**Product:** a bare frame kit for a 4-inch FPV quadcopter, sold without motors, electronics, camera or battery.

**Who and why**
- Flying schools run their own training craft and pay for every repair. Students break one corner at a time.

**Goals**
- A broken corner is replaced with hand tools, and the rest of the frame is kept.
- After a repair, the motor axes stand within 1 mm of a true X, without a jig.
- A chafed lead must not short through the frame's structure.

**Must fit**
- Four motors on a 165 mm diagonal, true X, with 4-inch propellers.
- Motor base: four M2 screws on a 12 mm circle, with a 5 mm clearance hole for the shaft clip. Motors weigh up to 18 g.
- Control board: M2 patterns of 20 x 20 mm or 25.5 x 25.5 mm.
- Camera: 14 mm wide, 10 mm lens, held by M2 side screws. Tilt is set by hand over at least 20 to 40 degrees.
- One video aerial and two receiver aerials.
- Battery: up to 180 g, on the schools' own 10 to 12 mm straps. It must not rest on metal.

**Limits**
- Case slot without propellers: 150 x 150 mm, 50 mm high.
- Frame mass: 40 g at most.

**Loads and environment**
- 7 N of thrust at each motor.
- 50 N knock from above, over the camera.
- Outdoor use on grass and damp ground, 0 to 40 °C.

**Commercial**
- 500 kits a year.
- Kit price about €30; a replacement for a broken corner about €4.

**Maker**
- A small hobby-products firm with turning, milling, routing, laser cutting, bending and several kinds of printing. Suppliers cover moulding, casting, rubber, springs and standard hardware.

The designer's answer:

**1. What the brief asks of the structure**

A 165 mm diagonal puts each motor 82.5 mm from the centre and 116.7 mm from its neighbour. Propellers of 101.6 mm then clear each other by 15.1 mm.

Three loads matter:
- 7 N upward at each motor, which bends whatever carries it.
- 28 N in the battery strap, if all four motors pull against the pack.
- 50 N down on the cover over the camera.

Crashes have no figure in the brief, but they decide the repair bill. The layout therefore starts from the part that breaks.

**2. Four loose arms between two plates**

A one-piece frame has fewer screws and no joints. One broken corner scraps all of it, so it can't meet a €4 repair. I use four identical arms, clamped between an upper and a lower plate. Each arm has an M3 screw 24.2 mm from the centre and an M2 screw at 14.1 mm. The M2 screws stand on the 20 mm board pattern, so one set of holes does both jobs.

Under thrust an arm turns about its outer screw with 7 N x 58.3 mm = 408 N mm. Its root presses on the lower plate with 408 / 24.2 = 17 N. If the inner screw alone held it, that screw would see 408 / 10.0 = 41 N, which is small for M2 steel.

**3. Sheet material: price against stiffness**

- **Aluminium 7075:** four solid arms of this shape weigh about 28 g (2.5 cm³ each at 2.8 g/cm³). That leaves 12 g for everything else, so it loses on mass. It also conducts.
- **Carbon-epoxy twill:** much stiffer and stronger than phenolic at nearly the same weight. It costs several times as much and it conducts, so a chafed lead can short through it.
- **Phenolic laminate:** cheap, insulating and easily routed, but flexible. A motor would rise 3.7 mm at full thrust.
- **Glass-epoxy laminate (FR4):** insulates too, and is nearly three times as stiff as phenolic, so a motor rises 1.3 mm. It costs more and adds about 6 g (13.4 cm³ x 0.45 g/cm³).

The short-circuit rule and the stiffness decide for glass-epoxy in the arms and both plates. The price is mass and money, which counts against the €4 repair. The outlines suit carbon of the same thickness, and that sheet stays named as the option for a school that will pay for it and sleeve its leads along their whole length.

**4. Arm section, and room for the strap**

The strap passes between neighbouring arms, 11.5 mm from the centre at its nearest. A 12 mm strap fits there only if the arms are narrower than about 7.8 mm. I make them 7 mm, which leaves 13.1 mm.

Thickness is 3.5 mm. The weakest section is at the outer screw, where a 9 mm boss has a 3.1 mm hole: 408 / (5.9 x 3.5² / 6) = 34 MPa at full thrust.

The stack also suits a standard screw. Plate 1.5, arm 3.5, plate 1.5 and nut 1.5 make 8 mm, so an M3 x 8 ends flush.

**5. A true X without a jig**

Two screws in clearance holes let an arm swing before it is clamped. Plain pointed roots would let all four swing together. Each root therefore ends in a tongue of half the arm's width, which lies between one neighbour's shoulder and the other's tongue with 0.05 mm of play. The outer hole is only 3.1 mm, close on the M3 screw. An arm still slides out lengthwise.

**6. The plates**

The upper plate is 1.5 mm thick and 37 mm across, with ears for the outer screws and lobes for the canopy posts. Four slots of 15 x 3 mm let the strap run either way. Press nuts in the ears mean that the M3 screws need no spanner. They sit on top, so the screws pull them into the plate.

The lower plate is a cross under the arms, with a 22 mm square middle. Its sides stop 0.5 mm short of the slots.

**7. Board, camera and cover**

Four M2 x 20 posts stand on the 25.5 mm pattern, turned by 45 degrees. Each carries a 5 mm spacer, a silicone grommet and a 4 mm spacer, with the canopy on top. A 25.5 mm board sits in the grommets' grooves, 4.3 mm above the inner screws' ends and 5.2 mm below the canopy. The stack is the same with or without a board. A 20 mm board goes on longer inner screws instead.

The canopy carries the camera between two cheeks 14.4 mm apart. The camera's own side screws draw the cheeks in and hold its angle. The bay clears a 14 x 14 mm body that reaches 4 mm ahead of its screws and 5 mm behind, from 15 to 45 degrees.

An injection mould would need side cores for the pivot holes, the video opening and the slanted aerial holes. At 500 a year and this price I print it. PETG is cheap and stiff enough for the cheeks. TPU cushions a drop better and stays named as the softer option.

**8. Keeping the battery off metal**

The screw heads stand up to 1.65 mm below the lower plate. A 3 mm rubber pad between the inner heads stands 1.35 mm beyond the tallest, so the pack lies on rubber.

**Making**

- **Arms and plates:** drilled and routed from glass-epoxy sheet, with carbide cutters and the glass dust drawn off. All hole lead-ins, and the arm's edge chamfer, are on the underside, so one setup cuts them. The 3 mm strap slots set the smallest cutter.
- **Canopy:** printed from filament with the flange on the bed. The roof's support comes out through the open underside.
- **Battery pad:** cut from self-adhesive EPDM on a steel-rule die.
- **Bought:** press nuts, M3 and M2 screws, twelve M2 nuts, nylon spacers, grommets, and heat-shrink tube for the lead sleeves.

**Leads**

Motor leads are taped along the arms and enter under the canopy, which stands 14.6 mm above the upper plate. On the way they pass the bare press nuts and inner nuts, where chafed leads could short through the steel. Each motor's three leads therefore share a sleeve there: 40 mm of heat-shrink tube with a 4 mm bore, from outside the press nut up to the board. It goes on before the leads are soldered. The kit is to come with four sleeves and each spare arm with one, but they aren't in the model's parts list yet. When an arm is changed, a sound sleeve stays on its leads; to change a worn one, the leads must be unsoldered. The video aerial leaves through an oval hole of 5 x 8.4 mm in the tail. The receiver aerials leave through 2 mm holes in slanted bosses.

**Assembly**

1. Push the inner screws up through the lower plate and stand it on their heads.
2. Lower the arms over them, chamfered side down, with the tongues keyed.
3. Aside, fit the press nuts, post screws and post nuts to the upper plate.
4. Lower that plate on and start the inner nuts.
5. Start the M3 screws from below, then tighten crosswise: 0.5 N m for M3, 0.15 N m for M2.
6. Stick on the battery pad.
7. Stack the spacers and grommets, then lower the canopy on.
8. Run the canopy nuts 1.25 turns past touching, which squeezes the grommets by 0.5 mm.

To change an arm, free its leads and take off its motor. Then draw its two screws, ease the others and slide it out. With a 25.5 mm board, a thin spanner reaches the inner nut from the side, in the 7.8 mm between plate and board. For the board, take off four nuts and lift the canopy.

**Check against the brief**

- **Motor diagonal, motor and board patterns:** met; 165 mm, 12 mm circle with a 5 mm hole for the shaft clip, 20 and 25.5 mm.
- **Case slot:** met with the battery off; 135 x 135 mm, and 44 mm high over the canopy's fin. Motors up to 33 mm across also stay within 150 mm (116.7 + 33).
- **Mass 40 g:** not shown yet. Piece by piece the frame comes to about 38.5 g, and its four lead sleeves add about 0.6 g. A canopy printed solid would add 1.3 g more, while the threads, counted as full metal, take off about 0.9 g. At about 39.5 g there is little left for any error in the estimate. It takes the glass-epoxy at 1.85 g/cm³; at 1.9 g/cm³ the sheet weighs 0.7 g more (13.4 cm³ x 0.05 g/cm³), and about 40.2 g would miss the limit. The frame must therefore be weighed with its sleeves, including any for the battery lead, and the sheet ordered at 1.85 g/cm³ at most. If it still weighs over 40 g, parts must be trimmed where the load and drop tests show strength to spare.
- **Camera tilt:** 15 to 45 degrees by the sizes, for the body above. The opening is 11 mm wide for the 10 mm lens. The bay leaves only 0.2 mm on each side, so the fit is to be tested on a print.
- **Aerials:** met; one opening and two holes.
- **Battery and strap:** met; 12.9 mm for the strap at the lower plate's rounded corners, and the pack lies on rubber.
- **Corner repair with hand tools:** met for a broken arm, with two screws drawn and the others eased. Whether the rest survives the crash is to be tested, since the upper plate may break first.
- **Motor axes within 1 mm:** to be tested. The play is estimated at 0.4 degrees, or 0.4 mm at the motor.
- **No short through the structure:** met by the sheet, which insulates, but not yet at the bare nuts. The motor leads' sleeves must first join the parts list. The battery lead passes bare steel too, and needs a sleeve or a clip that keeps it clear. Even then it holds only while the sleeves are fitted and sound, which is up to whoever solders the leads.
- **7 N thrust:** stress is low at 34 MPa, but stiffness is to be tested before any flight. With glass-epoxy at 20 GPa and the root bearing at the centre, a motor rises 7 x 58.3² x 82.5 / (3 x 20000 x 25) = 1.3 mm, and the plates' own bending adds to that. With an 18 g motor the arm then swings at about 85 Hz, which may upset the flight control and still has to be tested in it. Phenolic at 7 GPa would rise 3.7 mm and swing at about 50 Hz; carbon at 55 GPa would rise 0.5 mm. The upper plate, which also takes the strap's 28 N, is to be tested under the same load.
- **50 N on the canopy:** to be tested. Each side foot takes 12.5 N, and its two struts see about 18 MPa (12.5 x 9.3 / 6.4). The grommets will give as well.
- **Damp and 0 to 40 °C:** to be tested; glass-epoxy takes up less water at cut edges than phenolic, but still a little. The blackened M2 screws would soon rust on damp ground, and must be changed to stainless or zinc-plated ones.
- **Price:** not costed. Separate arms and a printed canopy serve it; the glass-epoxy sheet does not. The €30 kit and the €4 spare arm must both be costed before the sheet is settled.

The main weak spot is a crash. If the glass-epoxy bears 340 MPa, the arm gives at about 70 N on its motor (7 x 340 / 34). The thin upper plate may break before the cheaper arm; both are to be tested. If the plate goes first, it must be made stronger or the arm weaker. PETG also does little to cushion an upside-down drop, so drop tests must decide between it and TPU before release.

design.py (build123d, millimetres) builds the pieces and their assembly, and ends with product, the parts list, where each made piece names the folder of its shop programs. Its other words: bodies: what moves as one, the first standing still; joins: how the copies of a body hold; joints: a tree, each at 0 in the pose drawn; after: joints that move first; stops: copies that meet at the end of a range; order: each copy with the way it comes from, and how far; show: about six seconds of the product at work; comes_out: pulls right out; part_of: the larger machine; carries: the load of its use; yearly: how many are made in a year; spec: the ratings, loads, sizes and flows of such a product; tools: tool points with their payload.

FILE: design.py
"""Frame kit of a 4-inch FPV quadcopter, 165 mm true X. +x is forward."""
import math

from build123d import *


# Patterns
WHEELBASE = 165
MOTOR_R = WHEELBASE / 2
MOTOR_PCD = 12  # 4 x M2 on 12 mm, the base of motors 1506 to 2004
STACK_PITCH = 20  # 20 x 20 M2 board pattern, shared with the inner arm screws
BOARD_PITCH = 25.5  # 25.5 x 25.5 M2 whoop board pattern, set as a diamond
CLAMP_PITCH = 34.2  # square of the outer arm screws
STACK_R = STACK_PITCH / math.sqrt(2)
POST_R = BOARD_PITCH / math.sqrt(2)
CLAMP_R = CLAMP_PITCH / math.sqrt(2)
ARM_ANGLES = (45, 135, 225, 315)
POST_ANGLES = (0, 90, 180, 270)
M2_HOLE = 2.2  # ISO 273 fine
M3_HOLE = 3.2  # ISO 273 fine
LEAD_IN = 0.3  # on the side that a screw enters from

# Arm
ARM_T = 3.5
ARM_W = 7
SHAFT_HOLE = 5  # clears the motor's shaft clip
PAD_POINT = 12.9  # motor axis to the corners of the diamond that the pad is cut from
PAD_LOBE_X = 3.9
PAD_TIP_R = 2.2
PAD_LOBE_R = 2.4
PAD_HOLLOW_R = 3
PAD_FLARE_R = 12
ROOT_BOSS_R = 4.5  # round the outer screw
ROOT_HOLE = 3.1  # close on the M3 outer screw, which locates the arm
ROOT_GAP = 0.05  # each root ends in a tongue of half its width, keyed between one neighbour's shoulder and the other's tongue
ROOT_KEY_R = 2  # the tongue's corner, and the shoulder's hollow that takes the next one
ROOT_TIP_R = 0.5
BLEND_R = 3

# Centre plates
PLATE_T = 1.5
PLATE_W = 37
EAR_R = 4.8
EAR_BLEND_R = 4.5
LOBE_R = 3.1
STRAP_SLOT_R = 13  # centre of the frame to the middle of a slot
STRAP_SLOT_W = 3
STRAP_SLOT_L = 15  # for a battery strap of 10 to 12 mm
BRACE_W = 22  # square middle of the lower plate, inside the strap's way

# Battery pad, between the heads of the inner screws
GRIP_T = 3  # stands 1.35 beyond the screw heads, so that the pack lies on rubber alone
GRIP_GAP = 0.5  # to those heads
GRIP_R = 2

# Canopy, z from its underside
FLANGE_T = 2
FLANGE_POINT = 21  # centre to the corners of the diamond
FLANGE_EDGE_R = 0.6
FOOT_R = 3.1
FOOT_BLEND_R = 2
FOOT_HOLE = 2.6  # M2, ISO 273 coarse
CAMERA_BAY = 14.4  # 14 mm nano camera
CHEEK_T = 1.5  # beside the camera
HOOD_WALL_T = 1.8  # the sides elsewhere
WALL_T = 1.4  # tail
ROOF_T = 2.2
HOOD_Y = CAMERA_BAY / 2 + CHEEK_T
ROOF_Z = 18
HOOD_LEVELS = 14
# Each size of the hood's plan: at the underside, its steady change up to the roof, its change over the crown, and how square that crown is
HOOD = {
    "nose": (12.2, 0, -9.8, 3),
    "cheek": (HOOD_Y, 0, -4, 11),
    "shoulder": (-11.8, 7, 3.6, 4),
    "tail": (-16.2, 4.6, 7.8, 14),
    "tail_y": (4.8, 0, -1.6, 5),
    "nose_r": (3, 0, -1, 9),
    "shoulder_r": (5, 3, -4, 9),
    "tail_r": (2, 1, -1, 9),
}
# The skirt sweeps the struts up into the hood. Each level: height, corner of its diamond, nose x, tail x, side y
SKIRT = ((FLANGE_T, 20, 15.4, -14, 14.5), (3, 18, 13.2, -13, 10.6), (5, 16.5, 11.2, -12, 8.3))
SKIRT_R = 3
WINDOW_POINT = 16.2  # centre to the corners of the diamond that the flange's windows are cut from
SIDE_WINDOW_Y = 8.8
SIDE_WINDOW_R = 1.6
NOSE_WINDOW_X = 12.3
NOSE_WINDOW_R = 1.1
WINDOW_TIP_R = 2
LENS_W = 11  # for an M8 lens of 10 mm
LENS_BACK_X = 4.8  # back of the opening, at the roof's height
LENS_LIP_R = 0.7
LENS_LEAN = 25  # the cut leans forward, square to the brow
SILL_Z = 2.2
SILL_R = 1.5
PIVOT_X, PIVOT_Z = 2, 6.6  # the camera tilts from 15 to 45 degrees on its own side screws
BAY_FRONT, BAY_BACK, BAY_TOP = 8.2, 9.4, 8.4  # from the pivot, for a 14 x 14 body that reaches 4 ahead of its screws and 5 behind
BAY_BROW, BAY_NAPE = 3.5, 4.5  # the bay's ceiling, ahead of the pivot and behind it
BAY_BACK_H = 2.4  # its back wall, above the pivot
PIVOT_HOLE = 2.4  # M2, ISO 273 medium
FIN_PEAK_X = -9.4
FIN_ROOT_Z, FIN_H = 13.6, 7
FIN_TAIL_R = 2.4
FIN_FRONT_X, FIN_FRONT_Y = 2, 5.8
FIN_DRAFT = 10
FIN_START_X = 0.4  # where its back leaves the roof
FIN_SLOPE = 10
FIN_EDGE_R, FIN_BLEND_R = 0.8, 1.5
VIDEO_W, VIDEO_LIP_R = 5, 0.6  # oval hole for the video aerial
VIDEO_H, VIDEO_Z = 8.4, 8.8
AERIAL_X, AERIAL_Y, AERIAL_Z = -9.6, 8, 12.2  # mouth of a receiver aerial's boss
AERIAL_LEAN = 46
AERIAL_HOLE = 2
AERIAL_BOSS_D, AERIAL_ROOT_D, AERIAL_L = 4.2, 7, 6
AERIAL_RIM_R, AERIAL_BLEND_R = 0.5, 1.5

# Bought parts
CLINCH_D, CLINCH_H, CLINCH_SHANK_D, CLINCH_SHANK_L = 6.3, 1.5, 4.2, 0.9
NUT_AF, NUT_H, NUT_BLANK_D = 4, 1.6, 4.5  # ISO 4032 M2
M2_D, M3_D = 2, 3
M2_PITCH = 0.4
NUT_CHAMFER, THREAD_CHAMFER = 0.3, 0.15
M3_HEAD_D, M3_HEAD_H, M3_KEY = 5.7, 1.65, 2  # ISO 7380
PAN_D, PAN_H, PAN_CROWN_D = 4, 1.6, 2.4  # ISO 7045 M2
CROSS_L, CROSS_W, CROSS_DEPTH = 1.9, 0.45, 1
OUTER_SCREW_L = 8  # ends flush with the press nut
INNER_SCREW_L = 10  # ends 1.9 above the inner nut, clear of the parts under a 25.5 board
POST_L = 20
SPACER_D, SPACER_L = 4, 5  # holds a 25.5 board 4.3 above the ends of the inner screws
TOP_SPACER_D, TOP_SPACER_L = 5, 4  # leaves that board's parts 5.2 under the canopy, and 3.2 under the camera at any tilt
GROMMET_D, GROMMET_H, GROMMET_FREE_H = 4.5, 4, 4.5  # drawn as the canopy nut squeezes it
GROMMET_BORE, GROMMET_EDGE_R = 2.1, 0.4
BOARD_T, BOARD_HOLE = 1.6, 3  # the grommet's groove takes a whoop board's corner

# Levels
LOWER_Z = GRIP_T
ARM_Z = LOWER_Z + PLATE_T
UPPER_Z = ARM_Z + ARM_T
DECK_Z = UPPER_Z + PLATE_T
SPACER_Z = DECK_Z + NUT_H
GROMMET_Z = SPACER_Z + SPACER_L
TOP_SPACER_Z = GROMMET_Z + GROMMET_H
CANOPY_Z = TOP_SPACER_Z + TOP_SPACER_L
FOOT_TOP_Z = CANOPY_Z + FLANGE_T

# Service, loads and sheet
UP, DOWN = [0, 0, 1], [0, 0, -1]
NUT_JOINTS = ["front nut", "left nut", "rear nut", "right nut"]
CANOPY_LIFT = 11  # well clear of the posts
NUT_OFF = round(360 * (CANOPY_LIFT + 1) / M2_PITCH)  # a nut is free after five turns, and is then only lifted
THRUST = 7
KNOCK = 50  # newtons on the canopy
BATTERY_KG = 0.18
CARBON = "matt 3K twill carbon-epoxy laminate, 0/90"
LAMINATE = {"material": "FR4 glass-epoxy laminate", "finish": "#626774 plastic"}
FILAMENT = "red TPU 95A"


def polar(radius, angle):
    return radius * math.cos(math.radians(angle)), radius * math.sin(math.radians(angle))


MOTOR_HOLES = [(MOTOR_R + x, y) for x, y in (polar(MOTOR_PCD / 2, a) for a in ARM_ANGLES)]
CLAMP_HOLES = [polar(CLAMP_R, a) for a in ARM_ANGLES]
STACK_HOLES = [polar(STACK_R, a) for a in ARM_ANGLES]
POST_HOLES = [polar(POST_R, a) for a in POST_ANGLES]


def corners_at(sketch, x, y):
    """The corners at (x, y) and (x, -y)."""
    return [v for v in sketch.vertices() if math.hypot(v.X - x, abs(v.Y) - abs(y)) < 0.01]


def corners_on(sketch, centres, radius):
    """The corners where the circles round these centres run into the rest of the outline."""
    def is_corner(v):
        return {e.geom_type for e in sketch.edges() if any((Vector(w) - Vector(v)).length < 0.001 for w in e.vertices())} == {GeomType.LINE, GeomType.CIRCLE}
    return [v for v in sketch.vertices() if any(abs(math.hypot(v.X - x, v.Y - y) - radius) < 0.001 for x, y in centres) and is_corner(v)]


def both_sides(points):
    """A closed outline from its half on +y."""
    return [*points, *((x, -y) for x, y in reversed(points) if y)]


def from_below(places):
    return [Location((x, y, 0), (180, 0, 0)) for x, y in places]


def four(name):
    return [f"{name}-{k}" for k in (1, 2, 3, 4)]


def make_arm():
    side, tongue = ARM_W / 2, ROOT_GAP / 2
    heel, crook = (side + ROOT_GAP, -side), (side + ROOT_GAP, tongue)
    point, toe = (tongue, tongue), (tongue, side)
    lobe_y = PAD_POINT - PAD_LOBE_X
    flare = (MOTOR_R - PAD_POINT + side, side)
    inner_lobe, outer_lobe = (MOTOR_R - PAD_LOBE_X, lobe_y), (MOTOR_R + PAD_LOBE_X, lobe_y)
    hollow = (MOTOR_R, lobe_y - PAD_LOBE_X)
    tip = (MOTOR_R + PAD_POINT, 0)
    with BuildPart() as arm:
        with BuildSketch() as outline:
            pad = [tip, outer_lobe, hollow, inner_lobe, flare]
            Polygon(*pad, toe, point, crook, heel, *((x, -y) for x, y in reversed(pad[1:])), align=None)
            with Locations((CLAMP_R, 0)):
                Circle(ROOT_BOSS_R)
            fillet(corners_on(outline, [(CLAMP_R, 0)], ROOT_BOSS_R), BLEND_R)
            for corner, radius in ((tip, PAD_TIP_R), (outer_lobe, PAD_LOBE_R), (inner_lobe, PAD_LOBE_R), (hollow, PAD_HOLLOW_R),
                                   (flare, PAD_FLARE_R), (toe, ROOT_KEY_R), (crook, ROOT_KEY_R), (point, ROOT_TIP_R), (heel, ROOT_TIP_R)):
                fillet(corners_at(outline, *corner), radius)
        extrude(amount=ARM_T)
        chamfer(arm.edges().group_by(Axis.Z)[0], LEAD_IN)  # leads the root down between its neighbours
        for places, d in (([(MOTOR_R, 0)], SHAFT_HOLE), ([(CLAMP_R, 0)], ROOT_HOLE), ([(STACK_R, 0), *MOTOR_HOLES], M2_HOLE)):
            with Locations(*from_below(places)):
                CounterSinkHole(d / 2, d / 2 + LEAD_IN, counter_sink_angle=90)
    return arm.part


def make_upper_plate():
    with BuildPart() as plate:
        with BuildSketch() as outline:
            Rectangle(PLATE_W, PLATE_W)
            with Locations(*CLAMP_HOLES):
                Circle(EAR_R)
            with Locations(*POST_HOLES):
                Circle(LOBE_R)
            fillet(corners_on(outline, CLAMP_HOLES, EAR_R), EAR_BLEND_R)
            fillet(corners_on(outline, POST_HOLES, LOBE_R), BLEND_R)
            with PolarLocations(STRAP_SLOT_R, len(POST_ANGLES)):
                SlotOverall(STRAP_SLOT_L, STRAP_SLOT_W, rotation=90, mode=Mode.SUBTRACT)
        extrude(amount=PLATE_T)
        with Locations(*CLAMP_HOLES):
            Hole(CLINCH_SHANK_D / 2)  # square-edged, for the press nut's teeth to bite
        with Locations(*from_below(STACK_HOLES + POST_HOLES)):
            CounterSinkHole(M2_HOLE / 2, M2_HOLE / 2 + LEAD_IN, counter_sink_angle=90)
    return plate.part


def make_lower_plate():
    # A cross that backs the arms and leaves the strap slots and the posts' heads free
    with BuildPart() as plate:
        with BuildSketch() as outline:
            Rectangle(BRACE_W, BRACE_W)
            for angle in ARM_ANGLES[:2]:
                Rectangle(2 * CLAMP_R, ARM_W, rotation=angle)
            fillet(outline.vertices().group_by(lambda v: round(math.hypot(v.X, v.Y), 2))[0], BLEND_R)
            with Locations(*CLAMP_HOLES):
                Circle(ROOT_BOSS_R)
            fillet(corners_on(outline, CLAMP_HOLES, ROOT_BOSS_R), BLEND_R)
        extrude(amount=PLATE_T)
        for places, d in ((CLAMP_HOLES, M3_HOLE), (STACK_HOLES, M2_HOLE)):
            with Locations(*from_below(places)):
                CounterSinkHole(d / 2, d / 2 + LEAD_IN, counter_sink_angle=90)
    return plate.part


def grip_corners():
    side = BRACE_W / 2
    cut = (STACK_R - PAN_D / 2 - GRIP_GAP) * math.sqrt(2) - side
    return both_sides([(side, cut), (cut, side), (-cut, side), (-side, cut)])


def make_battery_pad():
    with BuildPart() as pad:
        with BuildSketch() as outline:
            Polygon(*grip_corners(), align=None)
            fillet(outline.vertices(), GRIP_R)
        extrude(amount=GRIP_T)
    return pad.part


def hood_sections(inside=False):
    """Level sections from the flange to the roof; they lie closer over the crown."""
    nose, cheek, wall = (CHEEK_T, HOOD_WALL_T, WALL_T) if inside else (0, 0, 0)
    floor, roof = (-FLANGE_T / 2, ROOF_Z - ROOF_T) if inside else (FLANGE_T / 2, ROOF_Z)
    sections = []
    for level in range(HOOD_LEVELS + 1):
        z = floor + (roof - floor) * math.sin(math.pi / 2 * level / HOOD_LEVELS)
        rise = min(max(z / roof, 0), 1)
        crown = {name: 1 - math.sqrt(1 - rise ** row[3]) for name, row in HOOD.items()}
        size = {name: base + lean * z / ROOF_Z + run * crown[name] for name, (base, lean, run, _) in HOOD.items()}
        y = size["cheek"] - cheek * (1 - crown["cheek"])
        corners = [(size["nose"] - nose * (1 - crown["nose"]), y),
                   (size["shoulder"] + wall / 2, y),
                   (size["tail"] + wall, size["tail_y"] - wall / 2)]
        with BuildSketch(Plane.XY.offset(z), mode=Mode.PRIVATE) as section:
            Polygon(*both_sides(corners), align=None)
            for corner, name in zip(corners, ("nose_r", "shoulder_r", "tail_r")):
                fillet(corners_at(section, *corner), size[name] - wall)
        sections.append(section.sketch)
    return sections


def skirt_section(z, point, nose, tail, side):
    with BuildSketch(Plane.XY.offset(z), mode=Mode.PRIVATE) as section:
        Polygon(*both_sides([(nose, point - nose), (point - side, side), (side - point, side), (tail, point + tail)]), align=None)
        fillet(section.vertices(), SKIRT_R)
    return section.sketch


def roof_fin():
    with BuildPart() as fin:
        with BuildSketch(Plane.XY.offset(FIN_ROOT_Z)):
            with BuildLine():
                tail = CenterArc((FIN_PEAK_X, 0), FIN_TAIL_R, 90, 180)
                for end, side in ((0, 1), (1, -1)):
                    TangentArc(tail @ end, (FIN_FRONT_X, side * FIN_FRONT_Y), tangent=(1, 0))
                Line((FIN_FRONT_X, FIN_FRONT_Y), (FIN_FRONT_X, -FIN_FRONT_Y))
            make_face()
        extrude(amount=FIN_H, dir=(0, 0, 1), taper=FIN_DRAFT)
        split(bisect_by=Plane((FIN_START_X, 0, ROOF_Z)).rotated((0, FIN_SLOPE, 0)), keep=Keep.BOTTOM)
        back = fin.faces().sort_by(Axis.Z)[-1]
        fillet(back.edges().sort_by(Axis.X)[:-1], FIN_EDGE_R)
    return fin.part


def aerial_mouths():
    lean = math.radians(AERIAL_LEAN)
    return [Plane((AERIAL_X, side * AERIAL_Y, AERIAL_Z), z_dir=(*polar(math.sin(lean), side * 135), math.cos(lean))) for side in (1, -1)]


def aerial_boss():
    with BuildPart() as boss:
        Cone(AERIAL_ROOT_D / 2, AERIAL_BOSS_D / 2, AERIAL_L, align=(Align.CENTER, Align.CENTER, Align.MAX))
        fillet(boss.edges().group_by(Axis.Z)[-1], AERIAL_RIM_R)
    return boss.part


def lens_opening(floor):
    """The round-backed cut for the lens, from this height up."""
    lean = math.radians(LENS_LEAN)
    with BuildPart() as lens:
        with BuildSketch(Plane.XY.offset(floor)):
            with Locations((LENS_BACK_X + 1.5 * LENS_W - (ROOF_Z - floor) * math.tan(lean), 0)):
                SlotOverall(3 * LENS_W, LENS_W)
        extrude(amount=2 * ROOF_Z, dir=(math.sin(lean), 0, math.cos(lean)))
        fillet(lens.edges().group_by(Axis.Z)[0], SILL_R)
    return lens.part


def solid_hood():
    fin, boss, lens = roof_fin(), aerial_boss(), lens_opening(-FLANGE_T)
    with BuildPart() as hood:
        loft(hood_sections())
        add(fin)
        fillet(hood.edges(Select.NEW), FIN_BLEND_R)
        for mouth in aerial_mouths():
            add(mouth * boss)
            fillet(hood.edges(Select.NEW), AERIAL_BLEND_R)
        # Video aerial's hole and lens opening, each with a rounded lip
        with BuildSketch(Plane.YZ.offset(FIN_PEAK_X)):
            with Locations((0, VIDEO_Z)):
                Ellipse(VIDEO_W / 2, VIDEO_H / 2)
        extrude(amount=-FLANGE_POINT, mode=Mode.SUBTRACT)
        fillet(hood.edges(Select.NEW), VIDEO_LIP_R)
        add(lens, mode=Mode.SUBTRACT)
        fillet(hood.edges(Select.NEW).filter_by_position(Axis.Z, FLANGE_T, ROOF_Z), LENS_LIP_R)
    return hood.part


def make_canopy():
    hood, sill = solid_hood(), lens_opening(SILL_Z)
    with BuildPart() as canopy:
        # Diamond flange with four feet
        with BuildSketch() as flange:
            RegularPolygon(FLANGE_POINT, 4)
            with Locations(*POST_HOLES):
                Circle(FOOT_R)
            fillet(corners_on(flange, POST_HOLES, FOOT_R), FOOT_BLEND_R)
        extrude(amount=FLANGE_T)
        fillet(canopy.edges().group_by(Axis.Z)[-1], FLANGE_EDGE_R)
        loft([skirt_section(*level) for level in SKIRT])
        add(sill, mode=Mode.SUBTRACT)
        # Windows between the struts
        with BuildSketch():
            for angle, base, radius in ((0, NOSE_WINDOW_X, NOSE_WINDOW_R), (90, SIDE_WINDOW_Y, SIDE_WINDOW_R), (270, SIDE_WINDOW_Y, SIDE_WINDOW_R)):
                with BuildSketch(mode=Mode.PRIVATE) as window:
                    Polygon(*both_sides([(WINDOW_POINT, 0), (base, WINDOW_POINT - base)]), align=None)
                    fillet(corners_at(window, WINDOW_POINT, 0), WINDOW_TIP_R)
                    fillet(corners_at(window, base, WINDOW_POINT - base), radius)
                add(window.sketch, rotation=angle)
        extrude(amount=ROOF_Z, mode=Mode.SUBTRACT)
        # Hood, then the room inside
        add(hood)
        loft(hood_sections(inside=True), mode=Mode.SUBTRACT)
        # Camera bay: flat, square-cornered cheeks over all that the body sweeps
        with BuildSketch(Plane.XZ):
            with Locations((PIVOT_X, PIVOT_Z)):
                Polygon((BAY_FRONT, -ROOF_Z), (BAY_FRONT, 0), (BAY_BROW, BAY_TOP), (-BAY_NAPE, BAY_TOP), (-BAY_BACK, BAY_BACK_H), (-BAY_BACK, -ROOF_Z), align=None)
        extrude(amount=CAMERA_BAY / 2, both=True, mode=Mode.SUBTRACT)
        # Holes for the receiver aerials, the camera's screws and the posts
        with Locations(*aerial_mouths()):
            Hole(AERIAL_HOLE / 2, AERIAL_L + 1)
        with BuildSketch(Plane.XZ):
            with Locations((PIVOT_X, PIVOT_Z)):
                Circle(PIVOT_HOLE / 2)
        extrude(amount=HOOD_Y + 1, both=True, mode=Mode.SUBTRACT)
        with Locations(*from_below(POST_HOLES)):
            CounterSinkHole(FOOT_HOLE / 2, FOOT_HOLE / 2 + LEAD_IN, counter_sink_angle=90)
    return canopy.part


def make_outer_screw():
    tip, rim, crown = 0.12 * M3_D, 0.15 * M3_HEAD_H, 0.65 * M3_KEY
    with BuildPart() as part:
        with BuildSketch(Plane.XZ):
            with BuildLine():
                Polyline((crown, M3_HEAD_H), (0, M3_HEAD_H), (0, -OUTER_SCREW_L), (M3_D / 2 - tip, -OUTER_SCREW_L), (M3_D / 2, tip - OUTER_SCREW_L),
                         (M3_D / 2, 0), (M3_HEAD_D / 2, 0), (M3_HEAD_D / 2, rim))
                RadiusArc((M3_HEAD_D / 2, rim), (crown, M3_HEAD_H), -0.55 * M3_HEAD_D)
            make_face()
        revolve(axis=Axis.Z)
        with BuildSketch(Plane.XY.offset(M3_HEAD_H)):
            RegularPolygon(M3_KEY / 2, 6, major_radius=False)
        extrude(amount=-0.6 * M3_HEAD_H, mode=Mode.SUBTRACT)
    return part.part


def pan_screw(length):
    with BuildPart() as part:
        Cylinder(M2_D / 2, length, align=(Align.CENTER, Align.CENTER, Align.MAX))
        chamfer(part.edges().group_by(Axis.Z)[0], 0.12 * M2_D)
        Cylinder(PAN_D / 2, PAN_H, align=(Align.CENTER, Align.CENTER, Align.MIN))
        fillet(part.edges().group_by(Axis.Z)[-1], (PAN_D - PAN_CROWN_D) / 2)
        with BuildSketch(Plane.XY.offset(PAN_H)):
            Rectangle(CROSS_L, CROSS_W)
            Rectangle(CROSS_W, CROSS_L)
        extrude(amount=-CROSS_DEPTH, mode=Mode.SUBTRACT)
    return part.part


def make_inner_screw():
    return pan_screw(INNER_SCREW_L)


def make_post_screw():
    return pan_screw(POST_L)


def make_press_nut():
    with BuildPart() as nut:
        Cylinder(CLINCH_D / 2, CLINCH_H, align=(Align.CENTER, Align.CENTER, Align.MIN))
        fillet(nut.edges().group_by(Axis.Z)[-1], NUT_CHAMFER)
        Cylinder(CLINCH_SHANK_D / 2, CLINCH_SHANK_L, align=(Align.CENTER, Align.CENTER, Align.MAX))
        with Locations((0, 0, CLINCH_H)):
            CounterSinkHole(M3_D / 2, M3_D / 2 + THREAD_CHAMFER, counter_sink_angle=90)
    return nut.part


def make_nut():
    with BuildPart() as nut:
        Cylinder(NUT_BLANK_D / 2, NUT_H, align=(Align.CENTER, Align.CENTER, Align.MIN))
        chamfer(nut.edges().filter_by(GeomType.CIRCLE), NUT_CHAMFER)
        with BuildSketch():
            RegularPolygon(NUT_AF / 2, 6, major_radius=False)
        extrude(amount=NUT_H, mode=Mode.INTERSECT)
        with Locations((0, 0, NUT_H), *from_below([(0, 0)])):
            CounterSinkHole(M2_D / 2, M2_D / 2 + THREAD_CHAMFER, counter_sink_angle=90)
    return nut.part


def sleeve(d, length):
    with BuildPart() as spacer:
        with BuildSketch():
            Circle(d / 2)
            Circle(M2_HOLE / 2, mode=Mode.SUBTRACT)
        extrude(amount=length)
    return spacer.part


def make_spacer():
    return sleeve(SPACER_D, SPACER_L)


def make_top_spacer():
    return sleeve(TOP_SPACER_D, TOP_SPACER_L)


def make_grommet():
    with BuildPart() as grommet:
        Cylinder(GROMMET_D / 2, GROMMET_H, align=(Align.CENTER, Align.CENTER, Align.MIN))
        fillet(grommet.edges().filter_by(GeomType.CIRCLE), GROMMET_EDGE_R)
        with BuildSketch(Plane.XY.offset((GROMMET_H - BOARD_T) / 2)):
            Circle(GROMMET_D)
            Circle(BOARD_HOLE / 2, mode=Mode.SUBTRACT)
        extrude(amount=BOARD_T, mode=Mode.SUBTRACT)
        Hole(GROMMET_BORE / 2)
    return grommet.part


if __name__ == "__main__":
    arm, nut, press_nut = make_arm(), make_nut(), make_press_nut()
    spacer, grommet, top_spacer = make_spacer(), make_grommet(), make_top_spacer()
    outer_screw, inner_screw, post_screw = make_outer_screw(), make_inner_screw(), make_post_screw()
    head_down = (180, 0, 0)
    assembly = Compound(children=[
        Location((0, 0, UPPER_Z)) * make_upper_plate(),  # Upper plate-1
        Location((0, 0, LOWER_Z)) * make_lower_plate(),  # Lower plate-1
        Location((0, 0, LOWER_Z - GRIP_T)) * make_battery_pad(),  # Battery pad-1
        *[Location((0, 0, ARM_Z), (0, 0, a)) * arm for a in ARM_ANGLES],  # Arm
        *[Location((x, y, DECK_Z)) * press_nut for x, y in CLAMP_HOLES],  # Press nut
        *[Location((x, y, LOWER_Z), head_down) * outer_screw for x, y in CLAMP_HOLES],  # Outer screw
        *[Location((x, y, LOWER_Z), head_down) * inner_screw for x, y in STACK_HOLES],  # Inner screw
        *[Location((x, y, DECK_Z)) * nut for x, y in STACK_HOLES],  # Inner nut
        *[Location((x, y, UPPER_Z), head_down) * post_screw for x, y in POST_HOLES],  # Post screw
        *[Location((x, y, DECK_Z)) * nut for x, y in POST_HOLES],  # Post nut
        *[Location((x, y, SPACER_Z)) * spacer for x, y in POST_HOLES],  # Spacer
        *[Location((x, y, GROMMET_Z)) * grommet for x, y in POST_HOLES],  # Grommet
        *[Location((x, y, TOP_SPACER_Z)) * top_spacer for x, y in POST_HOLES],  # Top spacer
        Location((0, 0, CANOPY_Z)) * make_canopy(),  # Canopy-1
        *[Location((x, y, FOOT_TOP_Z)) * nut for x, y in POST_HOLES],  # Canopy nut
    ])


product = {
    "name": "4-inch FPV quadcopter frame",
    "yearly": 500,
    "pieces": {
        "Arm": {"folder": "arm", **LAMINATE},
        "Upper plate": {"folder": "upper_plate", **LAMINATE},
        "Lower plate": {"folder": "lower_plate", **LAMINATE},
        "Canopy": {"folder": "canopy", "material": "PETG", "finish": "#e8303c plastic"},
        "Battery pad": {"folder": "battery_pad", "material": "rubber EPDM", "finish": "black rubber"},  # self-adhesive sheet, 50 Shore A
        "Press nut": {"bought": "CLINCH M3", "finish": "zinc steel"},
        "Outer screw": {"bought": f"ISO7380 M3x{OUTER_SCREW_L}", "finish": "zinc steel"},  # 0.5 N m, with medium threadlocker
        "Inner screw": {"bought": f"ISO7045 M2x{INNER_SCREW_L}", "finish": "blackened steel"},  # 0.15 N m
        "Inner nut": {"bought": "ISO4032 M2", "finish": "zinc steel"},  # with medium threadlocker; it stays tight while a 20 x 20 board goes on or off
        "Post screw": {"bought": f"ISO7045 M2x{POST_L}", "finish": "blackened steel"},  # threaded up to its head, so that the post nut runs home
        "Post nut": {"bought": "ISO4032 M2", "finish": "zinc steel"},  # 0.15 N m, with medium threadlocker
        "Spacer": {"bought": f"round nylon spacer M2, {SPACER_D} x {SPACER_L}", "material": "PA6", "finish": "white plastic"},
        "Grommet": {"bought": f"flight controller damping grommet M2, {GROMMET_D} x {GROMMET_FREE_H}", "material": "silicone", "finish": "black rubber"},
        "Top spacer": {"bought": f"round nylon spacer M2, {TOP_SPACER_D} x {TOP_SPACER_L}", "material": "PA6", "finish": "white plastic"},
        "Canopy nut": {"bought": "ISO4032 M2", "finish": "zinc steel"},  # run down a turn and a quarter past touching, with a weak threadlocker that is safe on plastics
    },
    "part_of": "4-inch FPV quadcopter",
    # The kit is sold without motors, boards, camera or battery, so it has no drives, rails or cables. Nothing of it moves in flight.
    # The joints are those of service: the canopy comes off to reach the board. An arm slides out once its two screws are drawn and the others eased.
    # A 25.5 board goes into the grooves of the four grommets and adds nothing to the posts' stack; or a 20 x 20 board or stack goes on its own longer screws, in place of the inner ones.
    "bodies": {"frame": ["Upper plate-1"], "canopy": ["Canopy-1"], **{name: [copy] for name, copy in zip(NUT_JOINTS, four("Canopy nut"))}},
    "joints": [
        *[{"name": name, "type": "screw", "on": "frame", "moves": name, "at": [x, y, FOOT_TOP_Z], "axis": UP, "pitch": M2_PITCH, "range": [0, NUT_OFF], "comes_out": True}
          for name, (x, y) in zip(NUT_JOINTS, POST_HOLES)],
        {"name": "canopy off", "type": "slide", "on": "frame", "moves": "canopy", "at": [0, 0, CANOPY_Z], "axis": UP, "range": [0, CANOPY_LIFT],
         "comes_out": True, "after": dict.fromkeys(NUT_JOINTS, NUT_OFF)},
    ],
    "stops": [{"joint": "canopy off", "at": 0, "between": ["Canopy-1", "Top spacer-1"]}],
    "show": [
        {"move": dict.fromkeys(NUT_JOINTS, NUT_OFF), "seconds": 1.8},
        {"move": {"canopy off": CANOPY_LIFT}, "seconds": 1.2},
        {"move": {"canopy off": 0}, "seconds": 1.2},
        {"move": dict.fromkeys(NUT_JOINTS, 0), "seconds": 1.8},
    ],
    "joins": [
        *[[nut, "Upper plate-1", "press"] for nut in four("Press nut")],  # each has a ring of teeth that bites into the plate; its shank is drawn plain
        ["Battery pad-1", "Lower plate-1", "glue"],
    ],
    # The inner screws stand on their heads as pilots for the arms and the upper plate, so that the outer holes are in line before their screws go in
    "order": [
        {"put": ["Lower plate-1"]},
        {"put": four("Inner screw"), "from": DOWN, "travel": 16},
        *[{"put": [arm], "from": UP, "travel": 15} for arm in four("Arm")],
        {"group": "deck", "steps": [
            {"put": ["Upper plate-1"]},
            {"put": four("Press nut"), "from": UP, "travel": 5},
            {"put": four("Post screw"), "from": DOWN, "travel": 22},
            {"put": four("Post nut"), "from": UP, "travel": 22},
        ]},
        {"put": ["@deck"], "from": UP, "travel": 15},
        {"put": four("Inner nut"), "from": UP, "travel": 22},
        {"put": four("Outer screw"), "from": DOWN, "travel": 12},
        {"put": ["Battery pad-1"], "from": DOWN, "travel": 10},
        *[{"put": four(name), "from": UP, "travel": 22} for name in ("Spacer", "Grommet", "Top spacer")],
        {"put": ["Canopy-1"], "from": UP, "travel": 15},
        {"put": four("Canopy nut"), "from": UP, "travel": 20},
    ],
    "carries": [{"on": ["Upper plate-1"], "newtons": len(ARM_ANGLES) * THRUST}],  # the battery strap at full power
    "tools": [{"on": "Battery pad-1", "at": [0, 0, 0], "payload_kg": BATTERY_KG}],
    "spec": {
        "grams": 39,
        "size": [135, 135, None],
        "mates": [["Arm-1", f"PCD {MOTOR_PCD}"], ["Upper plate-1", f"holes {STACK_PITCH}"], ["Upper plate-1", f"holes {BOARD_PITCH}"]],
        "loads": [
            *[{"on": arm, "newtons": THRUST, "way": UP, "at": [*polar(MOTOR_R, a), UPPER_Z]} for arm, a in zip(four("Arm"), ARM_ANGLES)],
            {"on": "Canopy-1", "newtons": KNOCK, "way": DOWN, "at": [0, 0, CANOPY_Z + ROOF_Z]},
        ],
    },
}
